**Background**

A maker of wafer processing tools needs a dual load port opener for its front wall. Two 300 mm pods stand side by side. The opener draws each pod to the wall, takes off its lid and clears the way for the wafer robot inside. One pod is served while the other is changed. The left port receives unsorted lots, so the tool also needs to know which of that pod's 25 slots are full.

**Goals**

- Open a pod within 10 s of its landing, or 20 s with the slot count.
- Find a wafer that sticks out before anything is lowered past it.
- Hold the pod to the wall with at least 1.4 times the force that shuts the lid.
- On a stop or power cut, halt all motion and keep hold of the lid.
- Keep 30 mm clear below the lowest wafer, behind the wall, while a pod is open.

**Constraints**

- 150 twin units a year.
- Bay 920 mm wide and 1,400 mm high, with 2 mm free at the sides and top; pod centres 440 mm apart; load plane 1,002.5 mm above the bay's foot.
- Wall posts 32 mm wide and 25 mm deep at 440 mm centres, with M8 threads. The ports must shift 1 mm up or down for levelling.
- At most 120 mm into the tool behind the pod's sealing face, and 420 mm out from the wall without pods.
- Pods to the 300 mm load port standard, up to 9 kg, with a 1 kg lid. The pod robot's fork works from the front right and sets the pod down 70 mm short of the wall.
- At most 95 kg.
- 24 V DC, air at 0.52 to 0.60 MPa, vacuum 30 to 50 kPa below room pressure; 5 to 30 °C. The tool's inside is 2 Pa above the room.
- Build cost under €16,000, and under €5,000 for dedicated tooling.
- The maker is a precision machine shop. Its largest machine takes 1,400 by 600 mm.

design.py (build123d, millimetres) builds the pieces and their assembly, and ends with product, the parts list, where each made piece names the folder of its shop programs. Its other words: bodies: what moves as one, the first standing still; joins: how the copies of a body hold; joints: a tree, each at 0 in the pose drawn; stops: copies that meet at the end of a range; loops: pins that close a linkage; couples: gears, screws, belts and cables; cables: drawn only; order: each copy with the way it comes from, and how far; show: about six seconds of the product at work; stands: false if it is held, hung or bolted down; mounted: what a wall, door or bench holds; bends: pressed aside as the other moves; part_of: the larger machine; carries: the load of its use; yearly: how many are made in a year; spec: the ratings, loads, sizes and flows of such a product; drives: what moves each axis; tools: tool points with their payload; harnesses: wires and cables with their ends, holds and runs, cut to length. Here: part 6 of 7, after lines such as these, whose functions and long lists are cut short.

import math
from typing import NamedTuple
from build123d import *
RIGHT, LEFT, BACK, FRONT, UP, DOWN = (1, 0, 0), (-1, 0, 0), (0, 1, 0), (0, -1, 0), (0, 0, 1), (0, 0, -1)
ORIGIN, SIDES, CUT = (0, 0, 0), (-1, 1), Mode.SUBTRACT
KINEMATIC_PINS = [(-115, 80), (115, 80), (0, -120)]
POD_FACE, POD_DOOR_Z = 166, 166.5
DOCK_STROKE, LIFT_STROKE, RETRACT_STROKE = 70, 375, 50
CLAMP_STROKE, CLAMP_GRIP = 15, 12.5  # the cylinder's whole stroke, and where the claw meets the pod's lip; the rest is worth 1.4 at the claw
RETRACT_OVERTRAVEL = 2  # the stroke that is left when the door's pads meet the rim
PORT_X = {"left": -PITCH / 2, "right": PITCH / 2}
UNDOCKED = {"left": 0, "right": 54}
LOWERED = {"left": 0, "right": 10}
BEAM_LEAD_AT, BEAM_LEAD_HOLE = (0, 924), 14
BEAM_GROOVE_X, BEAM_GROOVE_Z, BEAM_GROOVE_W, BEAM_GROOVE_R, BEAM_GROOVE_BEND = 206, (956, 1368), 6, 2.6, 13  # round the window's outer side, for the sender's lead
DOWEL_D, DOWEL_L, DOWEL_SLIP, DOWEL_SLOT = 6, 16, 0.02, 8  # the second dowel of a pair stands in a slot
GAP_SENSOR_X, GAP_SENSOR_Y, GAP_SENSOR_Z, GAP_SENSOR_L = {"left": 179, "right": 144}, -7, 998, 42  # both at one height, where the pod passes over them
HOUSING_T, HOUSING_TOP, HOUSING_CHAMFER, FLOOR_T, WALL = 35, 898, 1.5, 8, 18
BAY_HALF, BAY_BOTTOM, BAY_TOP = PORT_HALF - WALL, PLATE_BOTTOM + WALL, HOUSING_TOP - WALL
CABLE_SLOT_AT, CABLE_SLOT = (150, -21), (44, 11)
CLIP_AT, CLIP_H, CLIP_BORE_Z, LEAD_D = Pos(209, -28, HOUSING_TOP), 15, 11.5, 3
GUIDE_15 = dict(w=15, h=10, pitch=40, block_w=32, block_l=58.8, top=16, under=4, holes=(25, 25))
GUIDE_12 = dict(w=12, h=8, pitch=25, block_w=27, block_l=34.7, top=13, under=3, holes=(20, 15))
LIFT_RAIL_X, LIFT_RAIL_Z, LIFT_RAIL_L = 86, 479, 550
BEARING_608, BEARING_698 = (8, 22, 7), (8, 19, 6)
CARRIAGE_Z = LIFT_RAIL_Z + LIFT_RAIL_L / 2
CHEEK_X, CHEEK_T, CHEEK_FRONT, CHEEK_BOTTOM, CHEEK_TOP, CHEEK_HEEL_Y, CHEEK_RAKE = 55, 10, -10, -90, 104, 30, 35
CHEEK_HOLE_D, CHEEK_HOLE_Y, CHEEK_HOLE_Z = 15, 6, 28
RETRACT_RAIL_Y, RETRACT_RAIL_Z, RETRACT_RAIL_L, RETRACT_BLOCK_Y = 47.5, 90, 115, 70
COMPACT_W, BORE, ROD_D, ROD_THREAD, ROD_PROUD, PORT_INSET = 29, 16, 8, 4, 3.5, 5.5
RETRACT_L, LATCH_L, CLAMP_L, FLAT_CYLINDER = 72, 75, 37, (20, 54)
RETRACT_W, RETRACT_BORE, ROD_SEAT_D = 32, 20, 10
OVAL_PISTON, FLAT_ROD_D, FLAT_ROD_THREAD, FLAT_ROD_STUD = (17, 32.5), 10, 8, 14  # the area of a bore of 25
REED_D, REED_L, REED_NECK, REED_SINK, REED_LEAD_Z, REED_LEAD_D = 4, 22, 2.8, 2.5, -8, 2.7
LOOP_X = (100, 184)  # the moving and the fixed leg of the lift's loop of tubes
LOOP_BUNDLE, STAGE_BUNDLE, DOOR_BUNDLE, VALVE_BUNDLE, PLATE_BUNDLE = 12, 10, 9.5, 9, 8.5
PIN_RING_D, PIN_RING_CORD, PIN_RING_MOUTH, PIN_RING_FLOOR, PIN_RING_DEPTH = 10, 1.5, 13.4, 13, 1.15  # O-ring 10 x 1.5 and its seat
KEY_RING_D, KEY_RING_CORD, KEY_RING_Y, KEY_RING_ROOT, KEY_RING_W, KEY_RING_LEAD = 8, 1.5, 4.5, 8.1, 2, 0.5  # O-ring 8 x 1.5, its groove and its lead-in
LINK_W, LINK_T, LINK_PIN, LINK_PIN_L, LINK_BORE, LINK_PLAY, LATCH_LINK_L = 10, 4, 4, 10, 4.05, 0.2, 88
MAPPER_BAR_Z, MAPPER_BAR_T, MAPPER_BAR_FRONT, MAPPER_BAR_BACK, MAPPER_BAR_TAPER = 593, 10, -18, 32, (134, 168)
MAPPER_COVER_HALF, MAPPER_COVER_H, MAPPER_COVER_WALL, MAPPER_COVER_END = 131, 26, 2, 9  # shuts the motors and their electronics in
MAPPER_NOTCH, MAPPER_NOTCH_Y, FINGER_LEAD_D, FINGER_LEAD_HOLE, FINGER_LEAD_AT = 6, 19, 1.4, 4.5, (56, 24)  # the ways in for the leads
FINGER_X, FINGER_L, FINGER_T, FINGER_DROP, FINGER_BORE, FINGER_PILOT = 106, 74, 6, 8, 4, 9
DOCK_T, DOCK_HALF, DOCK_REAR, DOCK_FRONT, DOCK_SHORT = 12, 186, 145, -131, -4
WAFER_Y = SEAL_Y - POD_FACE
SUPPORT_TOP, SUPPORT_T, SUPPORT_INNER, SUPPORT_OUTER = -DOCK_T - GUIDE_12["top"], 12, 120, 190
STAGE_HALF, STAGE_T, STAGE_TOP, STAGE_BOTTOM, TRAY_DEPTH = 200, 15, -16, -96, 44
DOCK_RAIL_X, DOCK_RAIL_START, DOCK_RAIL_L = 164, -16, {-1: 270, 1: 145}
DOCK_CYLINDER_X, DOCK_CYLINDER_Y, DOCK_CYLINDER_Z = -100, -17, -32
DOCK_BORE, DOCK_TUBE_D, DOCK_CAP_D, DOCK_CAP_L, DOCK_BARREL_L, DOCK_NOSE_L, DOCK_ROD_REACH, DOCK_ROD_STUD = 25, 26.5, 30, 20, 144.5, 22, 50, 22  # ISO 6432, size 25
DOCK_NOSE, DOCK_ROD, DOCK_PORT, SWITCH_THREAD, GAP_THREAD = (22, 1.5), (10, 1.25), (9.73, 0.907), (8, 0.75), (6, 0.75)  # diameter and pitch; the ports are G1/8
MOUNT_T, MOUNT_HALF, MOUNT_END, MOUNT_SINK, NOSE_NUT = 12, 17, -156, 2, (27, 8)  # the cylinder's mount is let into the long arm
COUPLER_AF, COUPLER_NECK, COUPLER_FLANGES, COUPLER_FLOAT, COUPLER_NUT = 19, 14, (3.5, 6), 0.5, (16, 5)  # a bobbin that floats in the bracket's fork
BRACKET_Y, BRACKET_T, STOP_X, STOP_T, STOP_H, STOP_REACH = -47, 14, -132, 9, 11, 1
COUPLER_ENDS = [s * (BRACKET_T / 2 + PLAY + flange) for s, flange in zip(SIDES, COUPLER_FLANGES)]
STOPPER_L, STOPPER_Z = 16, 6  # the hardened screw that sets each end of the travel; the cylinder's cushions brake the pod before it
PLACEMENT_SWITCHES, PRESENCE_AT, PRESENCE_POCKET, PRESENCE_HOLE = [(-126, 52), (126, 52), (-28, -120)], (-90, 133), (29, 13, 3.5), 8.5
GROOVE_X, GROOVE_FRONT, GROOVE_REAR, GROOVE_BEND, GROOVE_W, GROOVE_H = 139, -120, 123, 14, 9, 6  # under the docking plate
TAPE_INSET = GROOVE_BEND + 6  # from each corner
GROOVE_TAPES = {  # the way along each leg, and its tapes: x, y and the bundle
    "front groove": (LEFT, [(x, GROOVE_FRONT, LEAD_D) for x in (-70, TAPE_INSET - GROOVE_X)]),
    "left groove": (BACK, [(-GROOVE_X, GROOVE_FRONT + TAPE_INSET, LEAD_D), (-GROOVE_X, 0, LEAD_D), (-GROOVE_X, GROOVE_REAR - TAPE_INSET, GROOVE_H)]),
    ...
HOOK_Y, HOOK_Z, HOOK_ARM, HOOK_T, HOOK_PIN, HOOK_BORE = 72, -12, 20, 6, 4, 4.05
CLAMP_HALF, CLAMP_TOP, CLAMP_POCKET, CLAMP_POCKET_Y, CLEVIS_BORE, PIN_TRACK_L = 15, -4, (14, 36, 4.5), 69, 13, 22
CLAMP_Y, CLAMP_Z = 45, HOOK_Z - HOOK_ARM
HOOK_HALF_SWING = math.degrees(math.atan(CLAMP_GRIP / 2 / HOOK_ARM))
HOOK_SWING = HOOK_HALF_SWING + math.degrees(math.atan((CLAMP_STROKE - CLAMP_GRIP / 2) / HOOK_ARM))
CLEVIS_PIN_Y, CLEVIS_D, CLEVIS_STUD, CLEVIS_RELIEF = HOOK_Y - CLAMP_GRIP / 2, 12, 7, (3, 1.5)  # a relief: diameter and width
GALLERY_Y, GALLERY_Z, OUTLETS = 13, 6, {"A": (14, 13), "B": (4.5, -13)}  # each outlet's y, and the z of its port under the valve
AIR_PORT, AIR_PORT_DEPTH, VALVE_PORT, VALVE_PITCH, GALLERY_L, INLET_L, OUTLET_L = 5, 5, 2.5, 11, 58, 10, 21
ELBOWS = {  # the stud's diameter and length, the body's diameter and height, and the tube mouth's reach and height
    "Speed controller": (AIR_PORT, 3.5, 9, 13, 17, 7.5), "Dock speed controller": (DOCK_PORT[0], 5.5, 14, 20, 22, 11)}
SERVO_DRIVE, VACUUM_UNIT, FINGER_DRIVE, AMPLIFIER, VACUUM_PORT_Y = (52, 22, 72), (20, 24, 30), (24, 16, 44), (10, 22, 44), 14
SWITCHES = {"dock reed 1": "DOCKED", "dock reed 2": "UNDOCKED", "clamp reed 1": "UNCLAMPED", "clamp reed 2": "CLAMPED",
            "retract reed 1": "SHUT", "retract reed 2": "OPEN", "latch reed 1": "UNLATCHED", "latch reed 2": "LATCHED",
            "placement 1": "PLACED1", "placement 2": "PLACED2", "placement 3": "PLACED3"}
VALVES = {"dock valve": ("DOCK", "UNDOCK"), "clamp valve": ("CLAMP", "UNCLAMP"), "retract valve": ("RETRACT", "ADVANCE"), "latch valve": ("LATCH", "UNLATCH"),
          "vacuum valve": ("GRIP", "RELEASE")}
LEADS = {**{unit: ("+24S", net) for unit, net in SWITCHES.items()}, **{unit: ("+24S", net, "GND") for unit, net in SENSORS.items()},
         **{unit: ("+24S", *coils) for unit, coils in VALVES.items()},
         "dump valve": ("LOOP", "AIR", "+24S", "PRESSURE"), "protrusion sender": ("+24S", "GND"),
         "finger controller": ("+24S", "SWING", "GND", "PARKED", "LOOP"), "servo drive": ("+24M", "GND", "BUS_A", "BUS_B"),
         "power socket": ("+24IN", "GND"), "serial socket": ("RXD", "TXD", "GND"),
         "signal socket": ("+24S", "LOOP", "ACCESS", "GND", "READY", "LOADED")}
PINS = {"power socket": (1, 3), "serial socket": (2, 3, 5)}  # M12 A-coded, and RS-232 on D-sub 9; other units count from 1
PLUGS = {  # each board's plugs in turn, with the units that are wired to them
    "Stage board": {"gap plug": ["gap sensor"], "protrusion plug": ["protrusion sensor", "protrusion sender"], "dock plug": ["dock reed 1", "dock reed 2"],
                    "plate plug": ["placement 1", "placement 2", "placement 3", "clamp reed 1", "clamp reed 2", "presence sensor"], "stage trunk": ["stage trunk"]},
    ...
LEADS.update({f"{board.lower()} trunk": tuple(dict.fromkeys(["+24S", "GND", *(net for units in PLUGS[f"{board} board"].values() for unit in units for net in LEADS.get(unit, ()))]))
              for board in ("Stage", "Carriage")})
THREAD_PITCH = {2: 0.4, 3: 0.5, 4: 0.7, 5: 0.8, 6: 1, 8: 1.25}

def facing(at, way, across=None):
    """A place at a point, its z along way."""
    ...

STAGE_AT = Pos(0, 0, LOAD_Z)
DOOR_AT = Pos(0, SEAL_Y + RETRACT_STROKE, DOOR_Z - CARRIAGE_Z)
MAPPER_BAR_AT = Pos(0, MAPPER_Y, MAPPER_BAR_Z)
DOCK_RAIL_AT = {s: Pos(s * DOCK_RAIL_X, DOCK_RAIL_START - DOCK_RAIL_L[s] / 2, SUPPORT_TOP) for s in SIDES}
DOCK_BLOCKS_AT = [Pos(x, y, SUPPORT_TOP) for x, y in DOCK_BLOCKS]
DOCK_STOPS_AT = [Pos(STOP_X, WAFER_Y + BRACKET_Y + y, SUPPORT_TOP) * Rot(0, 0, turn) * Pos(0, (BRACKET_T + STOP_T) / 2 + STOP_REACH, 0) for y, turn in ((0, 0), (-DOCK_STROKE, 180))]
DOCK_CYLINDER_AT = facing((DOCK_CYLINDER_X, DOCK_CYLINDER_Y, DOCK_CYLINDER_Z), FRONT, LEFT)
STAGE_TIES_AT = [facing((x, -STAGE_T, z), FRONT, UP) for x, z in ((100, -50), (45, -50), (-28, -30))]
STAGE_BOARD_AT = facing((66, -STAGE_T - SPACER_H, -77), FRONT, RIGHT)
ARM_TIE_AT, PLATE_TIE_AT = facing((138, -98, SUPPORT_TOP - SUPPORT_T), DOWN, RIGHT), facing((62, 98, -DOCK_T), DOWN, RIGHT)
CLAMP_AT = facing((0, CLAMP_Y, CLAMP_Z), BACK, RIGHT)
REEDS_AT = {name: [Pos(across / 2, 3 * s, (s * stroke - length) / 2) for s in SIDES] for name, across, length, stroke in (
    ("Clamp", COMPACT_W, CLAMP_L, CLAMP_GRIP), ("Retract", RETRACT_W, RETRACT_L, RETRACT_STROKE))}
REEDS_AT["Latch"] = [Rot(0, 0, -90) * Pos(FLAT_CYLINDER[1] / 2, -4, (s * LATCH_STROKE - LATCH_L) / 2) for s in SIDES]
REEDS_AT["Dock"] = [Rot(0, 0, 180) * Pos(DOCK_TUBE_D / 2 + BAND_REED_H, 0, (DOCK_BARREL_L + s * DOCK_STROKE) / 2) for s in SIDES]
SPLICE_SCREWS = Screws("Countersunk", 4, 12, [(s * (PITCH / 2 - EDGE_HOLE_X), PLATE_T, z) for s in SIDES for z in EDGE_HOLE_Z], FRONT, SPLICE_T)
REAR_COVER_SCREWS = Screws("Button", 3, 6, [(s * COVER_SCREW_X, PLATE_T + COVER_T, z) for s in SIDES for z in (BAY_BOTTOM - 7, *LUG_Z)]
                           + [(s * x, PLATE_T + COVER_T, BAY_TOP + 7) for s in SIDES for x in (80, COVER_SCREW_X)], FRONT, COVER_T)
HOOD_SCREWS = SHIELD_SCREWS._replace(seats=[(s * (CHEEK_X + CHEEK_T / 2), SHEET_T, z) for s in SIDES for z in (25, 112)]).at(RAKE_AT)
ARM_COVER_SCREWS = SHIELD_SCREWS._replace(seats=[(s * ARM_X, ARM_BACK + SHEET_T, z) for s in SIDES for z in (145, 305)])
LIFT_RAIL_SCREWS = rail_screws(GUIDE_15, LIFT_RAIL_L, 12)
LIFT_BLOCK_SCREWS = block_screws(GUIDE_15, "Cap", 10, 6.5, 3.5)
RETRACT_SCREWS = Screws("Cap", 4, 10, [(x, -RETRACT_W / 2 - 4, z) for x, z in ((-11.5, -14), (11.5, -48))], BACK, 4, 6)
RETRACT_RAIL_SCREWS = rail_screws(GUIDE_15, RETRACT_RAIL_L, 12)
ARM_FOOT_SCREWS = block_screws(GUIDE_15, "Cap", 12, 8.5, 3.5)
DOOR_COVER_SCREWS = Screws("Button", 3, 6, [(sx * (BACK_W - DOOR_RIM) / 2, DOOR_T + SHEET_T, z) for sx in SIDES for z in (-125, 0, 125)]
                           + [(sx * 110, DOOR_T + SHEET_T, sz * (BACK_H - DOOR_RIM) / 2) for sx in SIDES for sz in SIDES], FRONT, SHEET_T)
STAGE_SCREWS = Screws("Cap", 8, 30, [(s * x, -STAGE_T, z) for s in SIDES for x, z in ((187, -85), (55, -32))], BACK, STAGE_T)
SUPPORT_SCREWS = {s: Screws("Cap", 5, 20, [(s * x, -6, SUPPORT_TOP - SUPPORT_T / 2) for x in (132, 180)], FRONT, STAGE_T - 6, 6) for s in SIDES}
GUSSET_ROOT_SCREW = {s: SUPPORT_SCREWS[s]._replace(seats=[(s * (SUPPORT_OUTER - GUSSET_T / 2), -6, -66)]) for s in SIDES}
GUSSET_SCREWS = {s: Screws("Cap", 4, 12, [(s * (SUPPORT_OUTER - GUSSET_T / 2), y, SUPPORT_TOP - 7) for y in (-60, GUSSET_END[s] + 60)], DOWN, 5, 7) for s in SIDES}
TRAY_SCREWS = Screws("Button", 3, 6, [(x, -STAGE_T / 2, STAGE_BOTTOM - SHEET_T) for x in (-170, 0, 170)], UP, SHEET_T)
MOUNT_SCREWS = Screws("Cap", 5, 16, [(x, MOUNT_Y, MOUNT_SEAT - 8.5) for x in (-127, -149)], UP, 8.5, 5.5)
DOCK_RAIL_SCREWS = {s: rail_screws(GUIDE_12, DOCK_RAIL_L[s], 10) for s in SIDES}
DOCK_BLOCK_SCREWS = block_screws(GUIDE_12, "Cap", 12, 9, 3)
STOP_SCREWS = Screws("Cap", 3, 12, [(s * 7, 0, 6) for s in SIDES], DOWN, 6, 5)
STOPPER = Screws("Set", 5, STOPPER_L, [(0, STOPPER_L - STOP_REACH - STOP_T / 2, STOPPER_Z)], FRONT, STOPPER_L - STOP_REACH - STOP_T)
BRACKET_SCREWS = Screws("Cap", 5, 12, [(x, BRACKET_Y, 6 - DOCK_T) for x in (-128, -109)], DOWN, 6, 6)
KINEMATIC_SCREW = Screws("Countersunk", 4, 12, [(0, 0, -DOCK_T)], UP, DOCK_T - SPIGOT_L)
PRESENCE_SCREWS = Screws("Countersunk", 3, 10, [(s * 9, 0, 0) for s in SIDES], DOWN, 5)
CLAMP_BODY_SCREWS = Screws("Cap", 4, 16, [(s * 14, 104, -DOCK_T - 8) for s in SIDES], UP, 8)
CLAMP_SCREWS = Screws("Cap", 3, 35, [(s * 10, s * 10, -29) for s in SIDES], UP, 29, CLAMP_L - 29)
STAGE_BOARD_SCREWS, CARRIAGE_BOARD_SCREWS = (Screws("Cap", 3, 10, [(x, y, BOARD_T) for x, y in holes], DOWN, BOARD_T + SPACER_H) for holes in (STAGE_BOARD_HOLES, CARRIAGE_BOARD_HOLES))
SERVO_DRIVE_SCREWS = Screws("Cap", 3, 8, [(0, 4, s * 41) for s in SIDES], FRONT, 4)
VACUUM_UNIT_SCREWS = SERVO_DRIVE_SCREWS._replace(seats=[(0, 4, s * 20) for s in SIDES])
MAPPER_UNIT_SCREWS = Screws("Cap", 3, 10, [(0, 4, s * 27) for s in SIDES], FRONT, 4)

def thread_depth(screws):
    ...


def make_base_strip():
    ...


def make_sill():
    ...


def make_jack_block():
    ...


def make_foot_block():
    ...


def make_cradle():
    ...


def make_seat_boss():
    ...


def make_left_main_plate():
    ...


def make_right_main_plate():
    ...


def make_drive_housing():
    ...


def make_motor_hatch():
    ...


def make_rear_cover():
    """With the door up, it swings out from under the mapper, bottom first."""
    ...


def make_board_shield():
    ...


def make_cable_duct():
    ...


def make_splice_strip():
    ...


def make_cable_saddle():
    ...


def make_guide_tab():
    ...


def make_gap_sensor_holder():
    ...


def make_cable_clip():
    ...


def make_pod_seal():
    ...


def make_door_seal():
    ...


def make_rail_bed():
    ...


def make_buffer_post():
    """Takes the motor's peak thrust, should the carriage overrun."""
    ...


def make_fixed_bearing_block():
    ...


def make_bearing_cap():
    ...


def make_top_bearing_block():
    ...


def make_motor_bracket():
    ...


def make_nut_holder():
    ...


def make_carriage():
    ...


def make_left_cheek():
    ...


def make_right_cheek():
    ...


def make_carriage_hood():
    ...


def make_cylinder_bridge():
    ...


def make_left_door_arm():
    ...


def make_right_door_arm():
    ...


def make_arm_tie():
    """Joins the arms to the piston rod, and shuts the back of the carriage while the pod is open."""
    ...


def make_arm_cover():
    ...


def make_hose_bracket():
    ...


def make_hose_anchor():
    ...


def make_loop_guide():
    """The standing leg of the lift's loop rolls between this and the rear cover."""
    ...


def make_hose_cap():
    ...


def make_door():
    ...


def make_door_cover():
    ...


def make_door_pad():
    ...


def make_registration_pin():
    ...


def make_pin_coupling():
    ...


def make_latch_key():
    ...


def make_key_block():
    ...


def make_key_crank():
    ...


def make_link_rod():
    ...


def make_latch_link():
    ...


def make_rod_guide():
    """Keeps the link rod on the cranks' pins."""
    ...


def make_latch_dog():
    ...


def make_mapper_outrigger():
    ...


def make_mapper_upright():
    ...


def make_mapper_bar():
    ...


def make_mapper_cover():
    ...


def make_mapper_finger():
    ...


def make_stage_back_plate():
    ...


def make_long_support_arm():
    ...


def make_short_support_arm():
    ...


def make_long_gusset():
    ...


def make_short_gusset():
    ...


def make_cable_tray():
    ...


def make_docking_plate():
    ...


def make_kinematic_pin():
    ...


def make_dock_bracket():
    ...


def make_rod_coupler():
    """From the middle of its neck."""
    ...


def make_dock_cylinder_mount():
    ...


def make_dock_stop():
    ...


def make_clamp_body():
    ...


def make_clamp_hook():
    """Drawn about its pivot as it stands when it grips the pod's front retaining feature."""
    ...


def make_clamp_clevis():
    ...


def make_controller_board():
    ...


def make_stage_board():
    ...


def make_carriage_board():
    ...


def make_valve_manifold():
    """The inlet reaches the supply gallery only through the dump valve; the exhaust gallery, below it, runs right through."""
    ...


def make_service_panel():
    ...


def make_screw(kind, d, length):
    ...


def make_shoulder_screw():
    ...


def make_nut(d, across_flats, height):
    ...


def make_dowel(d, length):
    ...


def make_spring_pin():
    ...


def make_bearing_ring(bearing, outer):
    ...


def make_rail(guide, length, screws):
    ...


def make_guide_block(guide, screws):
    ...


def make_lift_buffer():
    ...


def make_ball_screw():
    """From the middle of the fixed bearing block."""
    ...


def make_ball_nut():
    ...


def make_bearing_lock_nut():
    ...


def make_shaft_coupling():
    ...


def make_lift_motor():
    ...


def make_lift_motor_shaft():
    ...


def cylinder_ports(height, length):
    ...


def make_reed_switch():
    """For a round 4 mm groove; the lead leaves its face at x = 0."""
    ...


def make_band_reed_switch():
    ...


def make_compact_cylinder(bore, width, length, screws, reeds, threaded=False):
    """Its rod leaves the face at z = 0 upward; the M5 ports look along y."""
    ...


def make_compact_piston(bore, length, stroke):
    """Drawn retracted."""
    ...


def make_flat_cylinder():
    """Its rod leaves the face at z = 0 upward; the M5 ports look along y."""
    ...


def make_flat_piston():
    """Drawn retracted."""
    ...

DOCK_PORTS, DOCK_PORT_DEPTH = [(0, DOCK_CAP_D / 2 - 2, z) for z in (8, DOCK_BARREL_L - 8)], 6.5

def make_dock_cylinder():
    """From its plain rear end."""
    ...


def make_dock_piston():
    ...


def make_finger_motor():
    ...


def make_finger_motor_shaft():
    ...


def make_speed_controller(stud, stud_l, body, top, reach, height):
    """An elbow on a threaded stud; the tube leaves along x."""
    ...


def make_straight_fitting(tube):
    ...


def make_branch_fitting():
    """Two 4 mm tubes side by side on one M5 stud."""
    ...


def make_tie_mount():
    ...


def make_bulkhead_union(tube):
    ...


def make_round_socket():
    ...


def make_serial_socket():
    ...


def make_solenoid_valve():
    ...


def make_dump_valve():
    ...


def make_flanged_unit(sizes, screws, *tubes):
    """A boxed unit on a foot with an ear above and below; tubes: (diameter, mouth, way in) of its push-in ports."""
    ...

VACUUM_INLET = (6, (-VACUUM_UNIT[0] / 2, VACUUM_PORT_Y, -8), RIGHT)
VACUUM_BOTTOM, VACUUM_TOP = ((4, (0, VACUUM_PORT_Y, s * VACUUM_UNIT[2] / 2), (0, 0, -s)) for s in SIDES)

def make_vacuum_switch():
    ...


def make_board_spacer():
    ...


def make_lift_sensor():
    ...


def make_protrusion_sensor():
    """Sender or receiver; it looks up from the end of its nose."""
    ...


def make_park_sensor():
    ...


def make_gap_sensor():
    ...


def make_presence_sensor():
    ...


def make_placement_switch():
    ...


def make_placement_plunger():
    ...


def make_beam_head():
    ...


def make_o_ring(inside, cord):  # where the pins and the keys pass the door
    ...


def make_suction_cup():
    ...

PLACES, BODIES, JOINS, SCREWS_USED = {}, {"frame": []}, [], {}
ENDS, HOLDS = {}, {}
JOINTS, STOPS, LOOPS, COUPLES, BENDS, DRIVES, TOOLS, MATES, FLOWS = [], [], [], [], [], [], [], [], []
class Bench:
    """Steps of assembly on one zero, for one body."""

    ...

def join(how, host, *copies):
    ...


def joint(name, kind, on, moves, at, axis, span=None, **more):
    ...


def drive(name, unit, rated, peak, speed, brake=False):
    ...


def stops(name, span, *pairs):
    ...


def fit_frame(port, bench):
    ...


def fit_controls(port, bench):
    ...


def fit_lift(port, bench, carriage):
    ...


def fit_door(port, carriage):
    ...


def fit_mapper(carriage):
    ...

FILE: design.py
def fit_stage(port, bench):
    moving, rod, swinging = f"{port} dock", f"{port} clamp rod", f"{port} hook"
    dock_at = Pos(0, WAFER_Y - UNDOCKED[port], 0)
    stage = bench.aside()
    stage.put("Stage back plate")
    for s, length in zip(SIDES, ("Long", "Short")):
        stage.put(f"{length} support arm", FRONT, 20)
        stage.screw(SUPPORT_SCREWS[s])
        stage.put(f"{length} gusset", (s, 0, 0), 30)
        stage.screw(GUSSET_ROOT_SCREW[s], GUSSET_SCREWS[s])
        stage.put(f"{length} dock rail", UP, 20, [DOCK_RAIL_AT[s]])
        stage.screw(DOCK_RAIL_SCREWS[s].at(DOCK_RAIL_AT[s]))
    pusher, cylinder = stage.cylinder(port, "Dock", DOCK_CYLINDER_AT, DOCK_PORTS, moving, (LEFT, DOWN), UNDOCKED[port], "Dock speed controller")
    pusher.strap(f"{port} barrel tie", cylinder[0], (0, DOCK_TUBE_D / 2 + 2, DOCK_BARREL_L / 2 - 10), UP)
    pusher.on(DOCK_CYLINDER_AT.inverse()).put("Dock cylinder mount", FRONT, 120)
    pusher.put("Nose nut", UP, 110, [Pos(0, 0, DOCK_BARREL_L + MOUNT_T)])  # tightened with the ports down
    coupler = pusher.on(DOCK_CYLINDER_AT.inverse() * dock_at * facing((DOCK_CYLINDER_X, BRACKET_Y, DOCK_CYLINDER_Z), FRONT, RIGHT), moving)
    coupler.put("Coupler nut", UP, 30, [Pos(0, 0, COUPLER_ENDS[0] - COUPLER_NUT[1])])
    coupler.put("Rod coupler", UP, 25)
    stage.mount(f"{moving} cylinder", pusher, DOWN, 40)
    stage.screw(MOUNT_SCREWS)
    stage.on(dock_at, moving).put("Dock block", FRONT, DOCK_RAIL_L[-1] + 20, DOCK_BLOCKS_AT)
    ends = [stage.stop(f"{port} {name} stop", place) for name, place in zip(("rear", "front"), DOCK_STOPS_AT)]
    stage.screw(STOP_SCREWS.at(*DOCK_STOPS_AT))
    stage.put("Cable tray", DOWN, 15)
    stage.screw(TRAY_SCREWS)
    for name, place, bundle in zip(("stage tie 1", "stage tie 2", "reed tie", "arm tie"), (*STAGE_TIES_AT, ARM_TIE_AT), (STAGE_BUNDLE, STAGE_BUNDLE, 2 * REED_LEAD_D, PLATE_BUNDLE)):
        stage.tie(f"{port} {name}", place, bundle)
    stage.board(port, "Stage board", STAGE_BOARD_AT, STAGE_BOARD_SCREWS)
    bracket, = stage.on(dock_at, moving).put("Dock bracket", UP, 50)
    bench.mount(f"{port} stage", stage, FRONT, 50)
    bench.screw(STAGE_SCREWS)

    dock = bench.aside(dock_at, moving)
    plate, = dock.put("Docking plate")
    pins_at, switches_at = [Pos(x, y) for x, y in KINEMATIC_PINS], [Pos(x, y) for x, y in PLACEMENT_SWITCHES]
    dock.put("Kinematic pin", UP, 15, pins_at)
    dock.screw(KINEMATIC_SCREW.at(*pins_at))
    for k, (place, out) in enumerate(zip(switches_at, (BACK, BACK, LEFT)), 1):
        switch = dock.on(place * facing(ORIGIN, UP, out))
        case, _ = switch.step(switch.take("Placement switch", Rot(0, 0, 90)) + switch.take("Placement plunger"), DOWN, 25)
        switch.end(f"{port} placement {k}", case, (5, 0, -DOCK_T - 2), RIGHT, "lead")
    for name, (along, tapes) in GROOVE_TAPES.items():
        for k, (x, y, bundle) in enumerate(tapes, 1):
            dock.tape(f"{port} {name} {k}", plate, (x, y, GROOVE_H - DOCK_T - bundle / 2), along)
    dock.tie(f"{port} plate tie", PLATE_TIE_AT, PLATE_BUNDLE)
    dock.end(f"{port} presence sensor", *dock.put("Presence sensor", UP, 15, [Pos(*PRESENCE_AT)]), (*PRESENCE_AT, -PRESENCE_SCREWS.grip), DOWN, "JST GH 3", row=BACK)
    dock.screw(PRESENCE_SCREWS.at(Pos(*PRESENCE_AT)))
    clamp, actuator = dock.cylinder(port, "Clamp", CLAMP_AT, cylinder_ports(COMPACT_W, CLAMP_L), rod, (LEFT, LEFT))
    clevis, = clamp.on(body=rod).put("Clamp clevis", UP, 12, [Pos(0, 0, ROD_PROUD) * Rot(0, 0, 90)])
    clamp = clamp.on(CLAMP_AT.inverse())
    housing, = clamp.put("Clamp body", BACK, 40)
    clamp.screw(CLAMP_SCREWS.at(CLAMP_AT))
    clamp.on(body=swinging).put("Clamp hook", UP, 40, [Pos(0, HOOK_Y, HOOK_Z) * Rot(-2 * HOOK_HALF_SWING, 0, 0)])
    join("press", housing, *clamp.put("Dowel 4x30", RIGHT, 40, [facing((-CLAMP_HALF, HOOK_Y, HOOK_Z), RIGHT)]))
    join("press", clevis, *clamp.on(body=rod).put("Dowel 4x30", RIGHT, 40, [facing((-CLAMP_HALF, CLEVIS_PIN_Y, CLAMP_Z), RIGHT)]))
    dock.mount(f"{port} clamp", clamp, DOWN, 40)
    dock.screw(CLAMP_BODY_SCREWS)
    bench.mount(f"{port} docking plate", dock, UP, 70)
    bench.on(dock_at, moving).screw(DOCK_BLOCK_SCREWS.at(*DOCK_BLOCKS_AT), BRACKET_SCREWS)

    span = [UNDOCKED[port] - DOCK_STROKE, UNDOCKED[port]]
    joint(moving, "slide", "frame", moving, dock.point(-DOCK_RAIL_X, 0, SUPPORT_TOP), BACK, span)
    stops(moving, span, *[[bracket, end] for end in reversed(ends)])
    drive(moving, cylinder, 214, 294, 70)  # bore 25, rod 10: it holds the pod with over 1.5 times the door's shutting force
    joint(f"{port} clamp", "slide", moving, rod, dock.point(*CLAMP_AT.position), BACK, [0, CLAMP_STROKE])
    stops(f"{port} clamp", [0, CLAMP_STROKE], actuator, actuator)
    drive(f"{port} clamp", actuator, 100, 120, 30)  # pushing, which clamps; it pulls with 78
    joint(swinging, "hinge", moving, swinging, dock.point(0, HOOK_Y, HOOK_Z), RIGHT, [0, round(HOOK_SWING, 2)])
    LOOPS.append({"between": [swinging, rod], "type": "slot", "at": dock.point(0, CLEVIS_PIN_Y, CLAMP_Z), "axis": RIGHT, "along": (0, CLAMP_GRIP / 2, HOOK_ARM)})
    TOOLS.append({"on": plate, "at": dock.point(0, 0, POD_DOOR_Z), "payload_kg": 9})  # a full pod
    MATES.append([plate, "load port", dock.point(*ORIGIN), UP])


def fit_all():
    floor = Bench(Pos(), "frame")
    ports = {port: floor.on(Pos(x, 0, 0)) for port, x in PORT_X.items()}
    floor.put("Base strip")
    for port, bench in ports.items():
        fit_frame(port, bench)
    floor.put("Splice strip", BACK, 20)
    floor.screw(SPLICE_SCREWS)
    for port, bench in ports.items():
        carriage = bench.on(Pos(0, 0, CARRIAGE_Z - LOWERED[port]), f"{port} carriage")
        fit_controls(port, bench)
        fit_lift(port, bench, carriage)
        fit_door(port, carriage)
        fit_stage(port, bench.on(STAGE_AT))
        arms = carriage.on(body=f"{port} door")
        arms.on(DOOR_AT).cover("Door cover", DOOR_COVER_SCREWS)
        arms.cover("Arm cover", ARM_COVER_SCREWS)
        bench.cover("Rear cover", REAR_COVER_SCREWS, 110)
        if port == "left":
            fit_mapper(carriage)
        carriage.cover("Carriage hood", HOOD_SCREWS)
    return floor.steps


ORDER = fit_all()


# ---- Tubes and leads
COLOURS, SIGNAL_COLOURS = {"+24IN": "brown", "+24M": "red", "+24S": "brown", "LOOP": "orange", "GND": "blue"}, ("black", "white", "green", "yellow", "grey", "pink", "red", "violet", "orange", "white-green")
AMPS = {"power socket": 4, "servo drive": 2.5, "finger controller": 0.2, "signal socket": 0.3, "stage trunk": 0.15, "carriage trunk": 0.3}


def harness(port, name, runs, cables=(), after=None, forks=None, wires=()):
    """Gathers the ends and holds that the runs name."""
    named = {stop for run in runs for stop in (run["via"] if isinstance(run, dict) else run) if isinstance(stop, str)}
    ends, holds = ({stop: table[f"{port} {stop}"] for stop in sorted(named) if f"{port} {stop}" in table} for table in (ENDS, HOLDS))
    holds.update({stop: {"at": at, "along": along} for stop, (at, along) in (forks or {}).items()})
    return {"name": f"{port.capitalize()} {name}", "ends": ends, "holds": holds, "runs": runs, "cables": list(cables), "wires": list(wires), **({"after": after} if after else {})}


def covered(cover, *via):
    return {"via": list(via), "cover": cover}


def dressed(*via):
    return {"via": list(via), "dressed": True}


def tied(port, name):
    """A straight row of ties, with the lengths between them."""
    stops = sorted(stop for stop in HOLDS if stop.startswith(f"{port} {name} "))
    run = [name + " 1"]
    for a, b in zip(stops, stops[1:]):
        run += [round(math.dist(HOLDS[a]["at"], HOLDS[b]["at"]) + 0.1, 1), b.removeprefix(f"{port} ")]
    return run


def tube(start, end, d=4):
    return {"kind": "grey PU hose " + {4: "4x2.5", 6: "6x4"}[d], "d": d, "from": start, "to": end}


def tube_pairs(*uses):
    return [tube(f"{use} valve {line}", f"{use} {line}") for use in uses for line in OUTLETS]


def cable(kind, d, start, end, *cores):
    return {"kind": kind, "d": d, "from": start, "to": end, "cores": [[net, str(k), str(k), colour, amps] for k, (net, colour, amps) in enumerate(cores, 1)]}


def cores_of(plug):
    """For each unit on a board's plug: net, the plug's pin, the unit's pin, colour and amps."""
    found, pin = {}, 0
    for unit in next(plugs[plug] for plugs in PLUGS.values() if plug in plugs):
        spare = iter(SIGNAL_COLOURS)
        for net, own in zip(LEADS[unit], PINS.get(unit, range(1, 13))):
            pin += 1
            found.setdefault(unit, []).append([net, str(pin), str(own), COLOURS.get(net) or next(spare), AMPS.get(unit, 0.05) if net in COLOURS else 0.05])
    return found


def leads(plug, kind="flex cable", d=None, mm2=0.08):
    """A cable from a board's plug to each of its units; switches and sensors come with theirs."""
    return [{"kind": f"{len(cores)}x{mm2} {kind}", "d": d or (REED_LEAD_D if unit in SWITCHES else LEAD_D), "from": plug, "to": unit, "cores": cores}
            for unit, cores in cores_of(plug).items()]

def bay_harnesses(port, zero):
    bay, panel_in, drive_in = zero.point, f"@{port} service panel", f"@{port} lift drive"
    ENDS[f"{port} serial plug"]["after"] = panel_in

    def single(name, start, length, end, d, *via):
        return harness(port, name, [[start, length, *via, end]], [tube(start, end, d)], panel_in)

    return [
        single("air tube", "air union", 120, "air gallery", 6, bay(30, -16, 135)),
        single("exhaust tube", "exhaust union", 92, "exhaust gallery", 6, bay(52, -16, 126)),
        single("vacuum tube", "vacuum union", 135, "vacuum valve in", 6, bay(105, -13, 97)),
        single("vacuum switch tube", "vacuum valve out", 30, "vacuum switch in", 4),
        harness(port, "power cable", [["power plug", 138, bay(-22, -14, 115), "power socket"], ["power socket", 80, bay(-30, 0, 115), bay(-22, 8, 138), "earth"]],
                leads("power plug", "cable", 5, 0.5), panel_in, wires=[["FE", "power socket.4", "earth.1", "AWG20 green-yellow"]]),
        harness(port, "signal cable", [["signal plug", 140, bay(0, -12, 115), "signal socket"]], leads("signal plug", "cable", 4.5, 0.14), panel_in),
        harness(port, "serial cable", [["serial plug", 145, bay(-44, -10, 112), "serial socket"]], leads("serial plug", "screened cable", 3.5), ENDS[f"{port} serial socket"]["on"]),
        harness(port, "drive cable", [["drive plug", 87, "servo drive"]], leads("drive plug", "twisted-pair cable", 5.2, 0.34), panel_in),
        harness(port, "valve leads",
                [covered("ties", "valve plug", 37.2, "valve tie 1", 75, bay(38, -3, 148), "air fork"), covered("ties", "air fork", 60, "valve fork"),
                 ["air fork", 44, "dump valve"],
                 *[["valve fork", length, unit] for unit, length in zip(VALVES, (32, 43, 54, 67, 72))],
                 ["valve fork", 116, bay(168, 4, 98), bay(182, 1, 120), "vacuum switch"]],
                leads("valve plug", "cable"), panel_in, {"air fork": (bay(58, 1, 124), (1, 0, -1)), "valve fork": (bay(108, 2, 96), RIGHT)}),
        harness(port, "lift sensor leads",
                [["lift plug", 118, bay(-60, -19, 183), bay(-80, -19, 173), bay(-99, -19, 183), "lift tie 1", 75, "sensor fork"], ["sensor fork", 57, "lower lift sensor"],
                 dressed("sensor fork", 125, *tied(port, "sensor tie"), 61, bay(-101, -24.5, 685), bay(-114, -24.5, 705), "upper lift sensor")],
                leads("lift plug", "cable"), panel_in, {"sensor fork": (bay(-101, -20.5, 290), UP)}),
        harness(port, "lift motor lead", [["motor", 44, "drive power"]],
                [cable("6x0.34 cable", 5, "motor", "drive power", ("U", "red", 2), ("V", "white", 2), ("W", "black", 2), ("PE", "green-yellow", 0),
                       ("BRAKE+", "yellow", 0.25), ("BRAKE-", "blue", 0.25))], drive_in),
        harness(port, "encoder lead", [["encoder", 66, "drive encoder"]],
                [cable("4x0.08 screened cable", 3.5, "encoder", "drive encoder", ("+5V", "red", 0.1), ("GND", "black", 0.1),
                       ("DATA+", "blue", 0.01), ("DATA-", "white", 0.01))], drive_in),
    ]


def door_harnesses(port, zero):
    lifted = zero.on(Pos(0, 0, CARRIAGE_Z - LOWERED[port]))
    bay, carriage, door = zero.point, lifted.point, lifted.on(DOOR_AT).point
    return [
        harness(port, "cup tube", [["lower cup out", 80, door(94, 16, -40), "cup tie 1", 95, door(101, 15, 42), "cup tie 2", 129, door(10, 18, 88), "upper cup"]], [tube("lower cup out", "upper cup")], f"@{port} latch cylinder"),
        *(harness(port, f"{reed} lead", [[plug, length, via, reed]], leads(plug), f"@{port} retract cylinder")
          for plug, length, via, reed in (("shut plug", 88, carriage(-28, 2, 32), "retract reed 1"), ("open plug", 73, carriage(-37, 20, 22), "retract reed 2"))),
        harness(port, "door tubes",
                [*[[hose["from"], 80 if "retract" in hose["from"] else 72, "gather"] for hose in tube_pairs("retract", "latch")],
                 ["vacuum switch out", 90, "gather"],
                 ["carriage plug", 55, "cross tie 1", 147, bay(100, -12, 181), bay(120, -4, 187), bay(150, 0, 215), "gather"],
                 covered("ties", "gather", 71.8, *tied(port, "loop tie"), 118, "anchor"),
                 covered("grey braid", "anchor", 432, bay(LOOP_X[1], 3, 815), bay(sum(LOOP_X) / 2, 3, 860), "bracket"),
                 ["bracket", 57, "cheek fork", 66, "carriage trunk"],
                 ["cheek fork", 37, "carriage fork"],
                 ["carriage fork", 47, "retract fork"],
                 ["retract fork", 56, carriage(-33, 26, 56), "retract A"], ["retract fork", 56, carriage(-33, -5, 56), "retract B"],
                 ["carriage fork", 82, carriage(38, 20, 25), carriage(24, 19, 10), "latch plug"],
                 ["carriage fork", 270, carriage(12, 22, 90), carriage(0, 60, 170), "door cap", 78, "door fork"],
                 ["door fork", 113, door(45, 13, -40), "right latch tie", 143, door(88, 16, 35), door(60, 18, 57), "latch A"],
                 ["door fork", 133, door(-60, 12, -45), "left latch tie", 85, door(-112, 17, 22), door(-119, 18, 45), "latch B"],
                 ["door fork", 108, door(-45, 15, -38), "latch reed 1"], ["door fork", 79, door(-22, 15, -40), "latch reed 2"],
                 ["door fork", 99, door(33, 18, -42), "lower cup in"]],
                [*tube_pairs("retract", "latch"), tube("vacuum switch out", "lower cup in"), *leads("carriage plug", "robot cable", 4.4), *leads("latch plug")], f"@{port} door",
                {"gather": (bay(172, -16, 260), UP), "cheek fork": (carriage(62, CHEEK_HOLE_Y, CHEEK_HOLE_Z), LEFT), "carriage fork": (carriage(32, 8, 44), (-1, 0, 1)),
                 "retract fork": (carriage(-12, 10, 56), LEFT), "door fork": (door(0, 15, -66), UP)}),
    ]


def stage_harnesses(port, zero):
    tail, out = GAP_SENSOR_X[port] + GAP_SENSOR_L, UNDOCKED[port]
    bay, stage, plate = zero.point, zero.on(STAGE_AT).point, zero.on(STAGE_AT * Pos(0, WAFER_Y - out, 0)).point
    stage_in, plate_on = f"@{port} stage", f"@{port} docking plate"
    corner, turn = (round(bend * math.pi / 2 + 2 * (TAPE_INSET - bend), 1) for bend in (GROOVE_BEND, BEAM_GROOVE_BEND))
    ENDS[f"{port} plate plug"]["after"] = HOLDS[f"{port} arm tie"]["after"] = plate_on
    ENDS[f"{port} stage trunk"]["after"] = stage_in
    return [
        harness(port, "stage tubes",
                [*[[hose["from"], 73, "gather"] for hose in tube_pairs("dock", "clamp")],
                 covered("ties", "gather", 71.3, *tied(port, "low tie"), 100, "riser", 111, *tied(port, "high tie"),
                         125, bay(*CABLE_SLOT_AT, BAY_TOP), bay(*CABLE_SLOT_AT, HOUSING_TOP + 15), stage(125, -24, -52), *tied(port, "stage tie")),
                 ["stage tie 2", 30.2, "stage fork"],
                 ["stage fork", 99, "dock A"],
                 ["stage fork", 144, stage(-45, -37, -52), stage(-88, -55, -52), "barrel tie", 54, "dock B"],
                 ["stage fork", 210, stage(out / 3 - 68, -76 - out / 2, -54), "clamp A"],
                 ["stage fork", 243, stage(out / 3 - 76, -93 - out / 2, -54), "clamp B"]],
                tube_pairs("dock", "clamp"), plate_on, {"gather": (bay(140, -17, 260), UP), "stage fork": (stage(15, -26, -52), LEFT)}),
        harness(port, "stage cable",
                [["stage plug", 47.5, *tied(port, "trunk tie"), 76, "top tie 1", 116, bay(135, -21, BAY_TOP), bay(135, -21, HOUSING_TOP + 6), "stage trunk"]],
                leads("stage plug", "cable", 4.8), f"@{port} service panel"),
        harness(port, "gap sensor lead",
                [["gap sensor", 149, bay(tail + 20, -20, GAP_SENSOR_Z), bay(tail + 24, -46, GAP_SENSOR_Z - 25), bay(238, -34, HOUSING_TOP + 30),
                  "clip", 148, bay(110, -52, HOUSING_TOP + 22), "gap plug"]], leads("gap plug", "cable")),
        harness(port, "protrusion sensor lead",
                [["protrusion sensor", 50, "beam tape"],
                 ["protrusion sender", 29, *tied(port, "head groove"), turn, *tied(port, "side groove"), turn, *tied(port, "sill groove"), turn, "beam tape"],
                 ["beam tape", 120, bay(0, 0, BEAM_LEAD_AT[1] - 2), bay(0, -STAGE_T, BEAM_LEAD_AT[1]), stage(25, -48, -80), "protrusion plug"]],
                leads("protrusion plug", "cable"), stage_in),
        harness(port, "dock reed leads",
                [["dock plug", 70, stage(-4, -18, -52), "reed tie"], ["reed tie", 65, "dock reed 1"], ["reed tie", 123, stage(-62, -60, -30), "dock reed 2"]],
                leads("dock plug"), stage_in),
        harness(port, "docking plate leads",
                [covered("grey braid", "plate plug", 115, stage(95, -58, -64), "arm tie", 190, stage(100, -128 - out / 2, -36), "plate tie"),
                 ["placement 3", 39, *tied(port, "front groove"), corner, *tied(port, "left groove"), corner, *tied(port, "rear groove"), 68, plate(50, GROOVE_REAR - 3, -18), "plate tie"],
                 ["placement 1", 52, plate(2 - GROOVE_X, 82, -13.5), "left groove 3"],
                 ["presence sensor", 59, plate(-78, 130, -19), "rear groove 2"],
                 ["placement 2", 52, plate(GROOVE_X - 2, 82, -13.5), "right groove 1", corner, "corner groove 1", 81, plate(74, GROOVE_REAR - 3, -18), "plate tie"],
                 ["plate tie", 116, plate(46, 122, -25), plate(30, 95, -28), "reed fork"], ["reed fork", 49, "clamp reed 1"], ["reed fork", 35, "clamp reed 2"]],
                leads("plate plug"), f"@{port} clamp", {"reed fork": (plate(28, 50, CLAMP_Z), FRONT)}),
    ]


def mapper_harnesses(port, zero):
    lifted = zero.on(Pos(0, 0, CARRIAGE_Z - LOWERED[port]))
    carriage, bar = lifted.point, lifted.on(MAPPER_BAR_AT).point
    found = [harness(port, "mapper leads",
                     [["mapper plug", 140, carriage(22, 50, -34), carriage(CHEEK_X + CHEEK_T / 2, 77, -10.5), *tied(port, "outrigger tie"), 116, carriage(195, 66, 58), *tied(port, "upright tie"),
                       79, bar(198, 12, 8), "bar tie 1", 112, bar(MAPPER_COVER_HALF, MAPPER_NOTCH_Y, 13), bar(FINGER_X, MAPPER_NOTCH_Y, 13), "bar tie 2"],
                      ["bar tie 2", 48, "finger controller"], ["bar tie 2", 49, "beam amplifier"]], leads("mapper plug", "cable"), "@mapper head")]
    for k, s in enumerate(SIDES, 1):
        motor, driver, sensor, home, head, tie, mount, amplifier = (f"finger {k} {stop}" for stop in ("motor", "drive", "sensor", "home", "head", "tie", "bar tie", "input"))
        found += [harness(port, f"finger {k} lead", [[motor, 68, driver]],
                          [cable("4x0.08 cable", 3, motor, driver, ("A+", "red", 0.1), ("A-", "blue", 0.1), ("B+", "green", 0.1), ("B-", "black", 0.1))], "@mapper head"),
                  harness(port, f"finger {k} park lead", [[sensor, 50, home]],
                          [cable("3x0.08 cable", 2.5, sensor, home, ("+24S", "brown", 0.01), ("HOME", "black", 0.01), ("GND", "blue", 0.01))], "@mapper head"),
                  harness(port, f"finger {k} beam lead",
                          [[head, 60, tie, 102, bar(s * (FINGER_X + 12), -11, -5), bar(s * (FINGER_X + 21), 6, -6), bar(s * FINGER_X, 23, -4),
                            mount, 77, bar(s * FINGER_LEAD_AT[0], FINGER_LEAD_AT[1], MAPPER_BAR_T / 2), amplifier]],
                          [cable("2x0.05 PTFE flex cable", FINGER_LEAD_D, head, amplifier, ("ANODE", "red", 0.02), ("CATHODE", "black", 0.02))], "@mapper head")]
    return found


def port_harnesses(port):
    zero = Bench(Pos(PORT_X[port], 0, 0), "frame")
    return bay_harnesses(port, zero) + door_harnesses(port, zero) + stage_harnesses(port, zero) + (mapper_harnesses(port, zero) if port == "left" else [])


def copies(piece, shape):
    return [place * shape for place in PLACES[piece]]


def thread(d, start, end, male=False, pitch=None):
    return {"male": male, "d": d, "pitch": pitch or THREAD_PITCH[d], "from": list(start), "to": list(end)}


def axial(d, z0, z1, male=False, pitch=None):
    return thread(d, (0, 0, z0), (0, 0, z1), male, pitch)


def tapped(screws):
    return [thread(screws.d, mouth, mouth + Vector(screws.way) * thread_depth(screws)) for mouth in screws.mouths()]


def air_ports(ports, depth=4.5, d=AIR_PORT, pitch=None):
    return [thread(d, p, Vector(p) + Vector(FRONT) * depth, pitch=pitch) for p in ports]


def made(material, finish, *names, **more):
    return {name: {"folder": name.lower().replace(" ", "_"), "material": material, "finish": finish, **more} for name in names}


def bought(what, material, finish, grams, *threads):
    return {"bought": what, "material": material, "finish": finish, "grams": grams, **({"threads": list(threads)} if threads else {})}


ALUMINIUM, STAINLESS, HARDENED = "aluminium 6061-T6", "stainless steel 304", "stainless steel 440C"
ANODISED, BRIGHT, BLACK = "aluminium", "stainless steel", "black plastic"
GUIDES_15, GUIDES_12 = "miniature linear guide size 15, stainless, cleanroom grease", "miniature linear guide size 12, stainless, cleanroom grease"
BALL_SCREW = "ball screw 12 x 5 with flanged nut, ends machined"
SERVO = "servo motor 40 frame 24 V 50 W 0.16 N m with brake and battery-less multi-turn absolute encoder"
DOCK_CYLINDER = "ISO 6432 round air cylinder 25 x 75, plain rear end, air cushions, with two reed switches"
CLAMP_CYLINDER = "compact air cylinder 16 x 15 with two reed switches"
LATCH_CYLINDER = "flat air cylinder 25 x 45, oval piston, with two reed switches"
RETRACT_CYLINDER = "short-body compact air cylinder 20 x 52, rod 8, with two reed switches"
FINGER_MOTOR = "geared stepper motor 29 across, 24 V 2 W, 0.05 N m"
PLUNGER_SWITCH = "plunger switch M8 24 V"

if __name__ == "__main__":
    assembly = Compound(children=[
        *copies("Base strip", make_base_strip()),  # Base strip
        *copies("Sill", make_sill()),  # Sill
        *copies("Jack block", make_jack_block()),  # Jack block
        *copies("Cradle", make_cradle()),  # Cradle
        *copies("Left main plate", make_left_main_plate()),  # Left main plate
        *copies("Pod seal", make_pod_seal()),  # Pod seal
        *copies("Dowel 6x16", make_dowel(DOWEL_D, DOWEL_L)),  # Dowel 6x16
        *copies("Drive housing", make_drive_housing()),  # Drive housing
        *copies("Seat boss", make_seat_boss()),  # Seat boss
        *copies("Foot block", make_foot_block()),  # Foot block
        *copies("Protrusion sensor", make_protrusion_sensor()),  # Protrusion sensor
        *copies("Protrusion sender", make_protrusion_sensor()),  # Protrusion sender
        *copies("Cable clip", make_cable_clip()),  # Cable clip
        *copies("Gap sensor holder", make_gap_sensor_holder()),  # Gap sensor holder
        *copies("Gap sensor", make_gap_sensor()),  # Gap sensor
        *copies("Cable saddle", make_cable_saddle()),  # Cable saddle
        *copies("Guide tab", make_guide_tab()),  # Guide tab
        *copies("Right main plate", make_right_main_plate()),  # Right main plate
        *copies("Splice strip", make_splice_strip()),  # Splice strip
        *copies("Controller board", make_controller_board()),  # Controller board
        *copies("Servo drive", make_flanged_unit(SERVO_DRIVE, SERVO_DRIVE_SCREWS)),  # Servo drive
        *copies("Lift sensor", make_lift_sensor()),  # Lift sensor
        *copies("Vacuum valve", make_flanged_unit(VACUUM_UNIT, VACUUM_UNIT_SCREWS, VACUUM_INLET, VACUUM_TOP)),  # Vacuum valve
        *copies("Vacuum switch", make_vacuum_switch()),  # Vacuum switch
        *copies("Hose anchor", make_hose_anchor()),  # Hose anchor
        *copies("Loop guide", make_loop_guide()),  # Loop guide
        *copies("Valve manifold", make_valve_manifold()),  # Valve manifold
        *copies("Hose cap", make_hose_cap()),  # Hose cap
        *copies("Tie mount", make_tie_mount()),  # Tie mount
        *copies("Fitting 6", make_straight_fitting(6)),  # Fitting 6
        *copies("Fitting 4", make_straight_fitting(4)),  # Fitting 4
        *copies("Solenoid valve", make_solenoid_valve()),  # Solenoid valve
        *copies("Dump valve", make_dump_valve()),  # Dump valve
        *copies("Service panel", make_service_panel()),  # Service panel
        *copies("Power socket", make_round_socket()),  # Power socket
        *copies("Signal socket", make_round_socket()),  # Signal socket
        *copies("Bulkhead union 6", make_bulkhead_union(6)),  # Bulkhead union 6
        *copies("Bulkhead union 8", make_bulkhead_union(8)),  # Bulkhead union 8
        *copies("Serial socket", make_serial_socket()),  # Serial socket
        *copies("Rail bed", make_rail_bed()),  # Rail bed
        *copies("Lift rail", make_rail(GUIDE_15, LIFT_RAIL_L, LIFT_RAIL_SCREWS)),  # Lift rail
        *copies("Lift block", make_guide_block(GUIDE_15, LIFT_BLOCK_SCREWS)),  # Lift block
        *copies("Buffer post", make_buffer_post()),  # Buffer post
        *copies("Lift buffer", make_lift_buffer()),  # Lift buffer
        *copies("Ball screw", make_ball_screw()),  # Ball screw
        *copies("Ball nut", make_ball_nut()),  # Ball nut
        *copies("Nut holder", make_nut_holder()),  # Nut holder
        *copies("Fixed bearing block", make_fixed_bearing_block()),  # Fixed bearing block
        *copies("Bearing 608 outer ring", make_bearing_ring(BEARING_608, outer=True)),  # Bearing 608 outer ring
        *copies("Bearing 608 inner ring", make_bearing_ring(BEARING_608, outer=False)),  # Bearing 608 inner ring
        *copies("Bearing cap", make_bearing_cap()),  # Bearing cap
        *copies("Top bearing block", make_top_bearing_block()),  # Top bearing block
        *copies("Bearing lock nut", make_bearing_lock_nut()),  # Bearing lock nut
        *copies("Shaft coupling", make_shaft_coupling()),  # Shaft coupling
        *copies("Motor bracket", make_motor_bracket()),  # Motor bracket
        *copies("Lift motor", make_lift_motor()),  # Lift motor
        *copies("Lift motor shaft", make_lift_motor_shaft()),  # Lift motor shaft
        *copies("Motor hatch", make_motor_hatch()),  # Motor hatch
        *copies("Carriage", make_carriage()),  # Carriage
        *copies("Left cheek", make_left_cheek()),  # Left cheek
        *copies("Retract rail", make_rail(GUIDE_15, RETRACT_RAIL_L, RETRACT_RAIL_SCREWS)),  # Retract rail
        *copies("Right cheek", make_right_cheek()),  # Right cheek
        *copies("Hose bracket", make_hose_bracket()),  # Hose bracket
        *copies("Retract cylinder", make_compact_cylinder(RETRACT_BORE, RETRACT_W, RETRACT_L, RETRACT_SCREWS, REEDS_AT["Retract"], threaded=True)),  # Retract cylinder
        *copies("Retract piston", make_compact_piston(RETRACT_BORE, RETRACT_L, RETRACT_STROKE + RETRACT_OVERTRAVEL)),  # Retract piston
        *copies("Speed controller", make_speed_controller(*ELBOWS["Speed controller"])),  # Speed controller
        *copies("Cylinder bridge", make_cylinder_bridge()),  # Cylinder bridge
        *copies("Left door arm", make_left_door_arm()),  # Left door arm
        *copies("Retract block", make_guide_block(GUIDE_15, ARM_FOOT_SCREWS)),  # Retract block
        *copies("Right door arm", make_right_door_arm()),  # Right door arm
        *copies("Arm tie", make_arm_tie()),  # Arm tie
        *copies("Shoulder screw", make_shoulder_screw()),  # Shoulder screw
        *copies("Door", make_door()),  # Door
        *copies("Black door seal", make_door_seal()),  # Black door seal
        *copies("Door pad", make_door_pad()),  # Door pad
        *copies("Suction cup", make_suction_cup()),  # Suction cup
        *copies("Registration pin", make_registration_pin()),  # Registration pin
        *copies("Pin O-ring", make_o_ring(PIN_RING_D, PIN_RING_CORD)),  # Pin O-ring
        *copies("Key O-ring", make_o_ring(KEY_RING_D, KEY_RING_CORD)),  # Key O-ring
        *copies("Pin coupling", make_pin_coupling()),  # Pin coupling
        *copies("Branch fitting", make_branch_fitting()),  # Branch fitting
        *copies("Key block", make_key_block()),  # Key block
        *copies("Bearing 698 outer ring", make_bearing_ring(BEARING_698, outer=True)),  # Bearing 698 outer ring
        *copies("Bearing 698 inner ring", make_bearing_ring(BEARING_698, outer=False)),  # Bearing 698 inner ring
        *copies("Latch key", make_latch_key()),  # Latch key
        *copies("Key crank", make_key_crank()),  # Key crank
        *copies("Spring pin", make_spring_pin()),  # Spring pin
        *copies("Link rod", make_link_rod()),  # Link rod
        *copies("Latch link", make_latch_link()),  # Latch link
        *copies("Latch dog", make_latch_dog()),  # Latch dog
        *copies("Rod guide", make_rod_guide()),  # Rod guide
        *copies("Dowel 3x12", make_dowel(3, 12)),  # Dowel 3x12
        *copies("Dowel 4x10", make_dowel(LINK_PIN, LINK_PIN_L)),  # Dowel 4x10
        *copies("Latch cylinder", make_flat_cylinder()),  # Latch cylinder
        *copies("Latch piston", make_flat_piston()),  # Latch piston
        *copies("Stage back plate", make_stage_back_plate()),  # Stage back plate
        *copies("Long support arm", make_long_support_arm()),  # Long support arm
        *copies("Long gusset", make_long_gusset()),  # Long gusset
        *copies("Long dock rail", make_rail(GUIDE_12, DOCK_RAIL_L[-1], DOCK_RAIL_SCREWS[-1])),  # Long dock rail
        *copies("Short support arm", make_short_support_arm()),  # Short support arm
        *copies("Short gusset", make_short_gusset()),  # Short gusset
        *copies("Short dock rail", make_rail(GUIDE_12, DOCK_RAIL_L[1], DOCK_RAIL_SCREWS[1])),  # Short dock rail
        *copies("Dock block", make_guide_block(GUIDE_12, DOCK_BLOCK_SCREWS)),  # Dock block
        *copies("Dock stop", make_dock_stop()),  # Dock stop
        *copies("Stopper screw", make_screw(STOPPER.kind, STOPPER.d, STOPPER_L)),  # Stopper screw
        *copies("Stopper nut", make_nut(5, 8, 2.5)),  # Stopper nut
        *copies("Cable tray", make_cable_tray()),  # Cable tray
        *copies("Stage board", make_stage_board()),  # Stage board
        *copies("Carriage board", make_carriage_board()),  # Carriage board
        *copies("Board spacer", make_board_spacer()),  # Board spacer
        *copies("Dock reed switch", make_band_reed_switch()),  # Dock reed switch
        *copies("Clamp reed switch", make_reed_switch()),  # Clamp reed switch
        *copies("Latch reed switch", make_reed_switch()),  # Latch reed switch
        *copies("Retract reed switch", make_reed_switch()),  # Retract reed switch
        *copies("Dock cylinder", make_dock_cylinder()),  # Dock cylinder
        *copies("Dock piston", make_dock_piston()),  # Dock piston
        *copies("Dock speed controller", make_speed_controller(*ELBOWS["Dock speed controller"])),  # Dock speed controller
        *copies("Dock cylinder mount", make_dock_cylinder_mount()),  # Dock cylinder mount
        *copies("Nose nut", make_nut(DOCK_NOSE[0], *NOSE_NUT)),  # Nose nut
        *copies("Rod lock nut", make_nut(FLAT_ROD_THREAD, 13, 4)),  # Rod lock nut
        *copies("Rod coupler", make_rod_coupler()),  # Rod coupler
        *copies("Dock bracket", make_dock_bracket()),  # Dock bracket
        *copies("Coupler nut", make_nut(DOCK_ROD[0], *COUPLER_NUT)),  # Coupler nut
        *copies("Docking plate", make_docking_plate()),  # Docking plate
        *copies("Kinematic pin", make_kinematic_pin()),  # Kinematic pin
        *copies("Placement switch", make_placement_switch()),  # Placement switch
        *copies("Placement plunger", make_placement_plunger()),  # Placement plunger
        *copies("Presence sensor", make_presence_sensor()),  # Presence sensor
        *copies("Clamp cylinder", make_compact_cylinder(BORE, COMPACT_W, CLAMP_L, CLAMP_SCREWS, REEDS_AT["Clamp"])),  # Clamp cylinder
        *copies("Clamp piston", make_compact_piston(BORE, CLAMP_L, CLAMP_STROKE)),  # Clamp piston
        *copies("Clamp clevis", make_clamp_clevis()),  # Clamp clevis
        *copies("Clamp body", make_clamp_body()),  # Clamp body
        *copies("Clamp hook", make_clamp_hook()),  # Clamp hook
        *copies("Dowel 4x30", make_dowel(4, 30)),  # Dowel 4x30
        *copies("Door cover", make_door_cover()),  # Door cover
        *copies("Rear cover", make_rear_cover()),  # Rear cover
        *copies("Cable duct", make_cable_duct()),  # Cable duct
        *copies("Board shield", make_board_shield()),  # Board shield
        *copies("Arm cover", make_arm_cover()),  # Arm cover
        *copies("Carriage hood", make_carriage_hood()),  # Carriage hood
        *copies("Mapper outrigger", make_mapper_outrigger()),  # Mapper outrigger
        *copies("Mapper upright", make_mapper_upright()),  # Mapper upright
        *copies("Mapper bar", make_mapper_bar()),  # Mapper bar
        *copies("Mapper cover", make_mapper_cover()),  # Mapper cover
        *copies("Finger controller", make_flanged_unit(FINGER_DRIVE, MAPPER_UNIT_SCREWS)),  # Finger controller
        *copies("Finger motor", make_finger_motor()),  # Finger motor
        *copies("Finger motor shaft", make_finger_motor_shaft()),  # Finger motor shaft
        *copies("Mapper finger", make_mapper_finger()),  # Mapper finger
        *copies("Beam head", make_beam_head()),  # Beam head
        *copies("Park sensor", make_park_sensor()),  # Park sensor
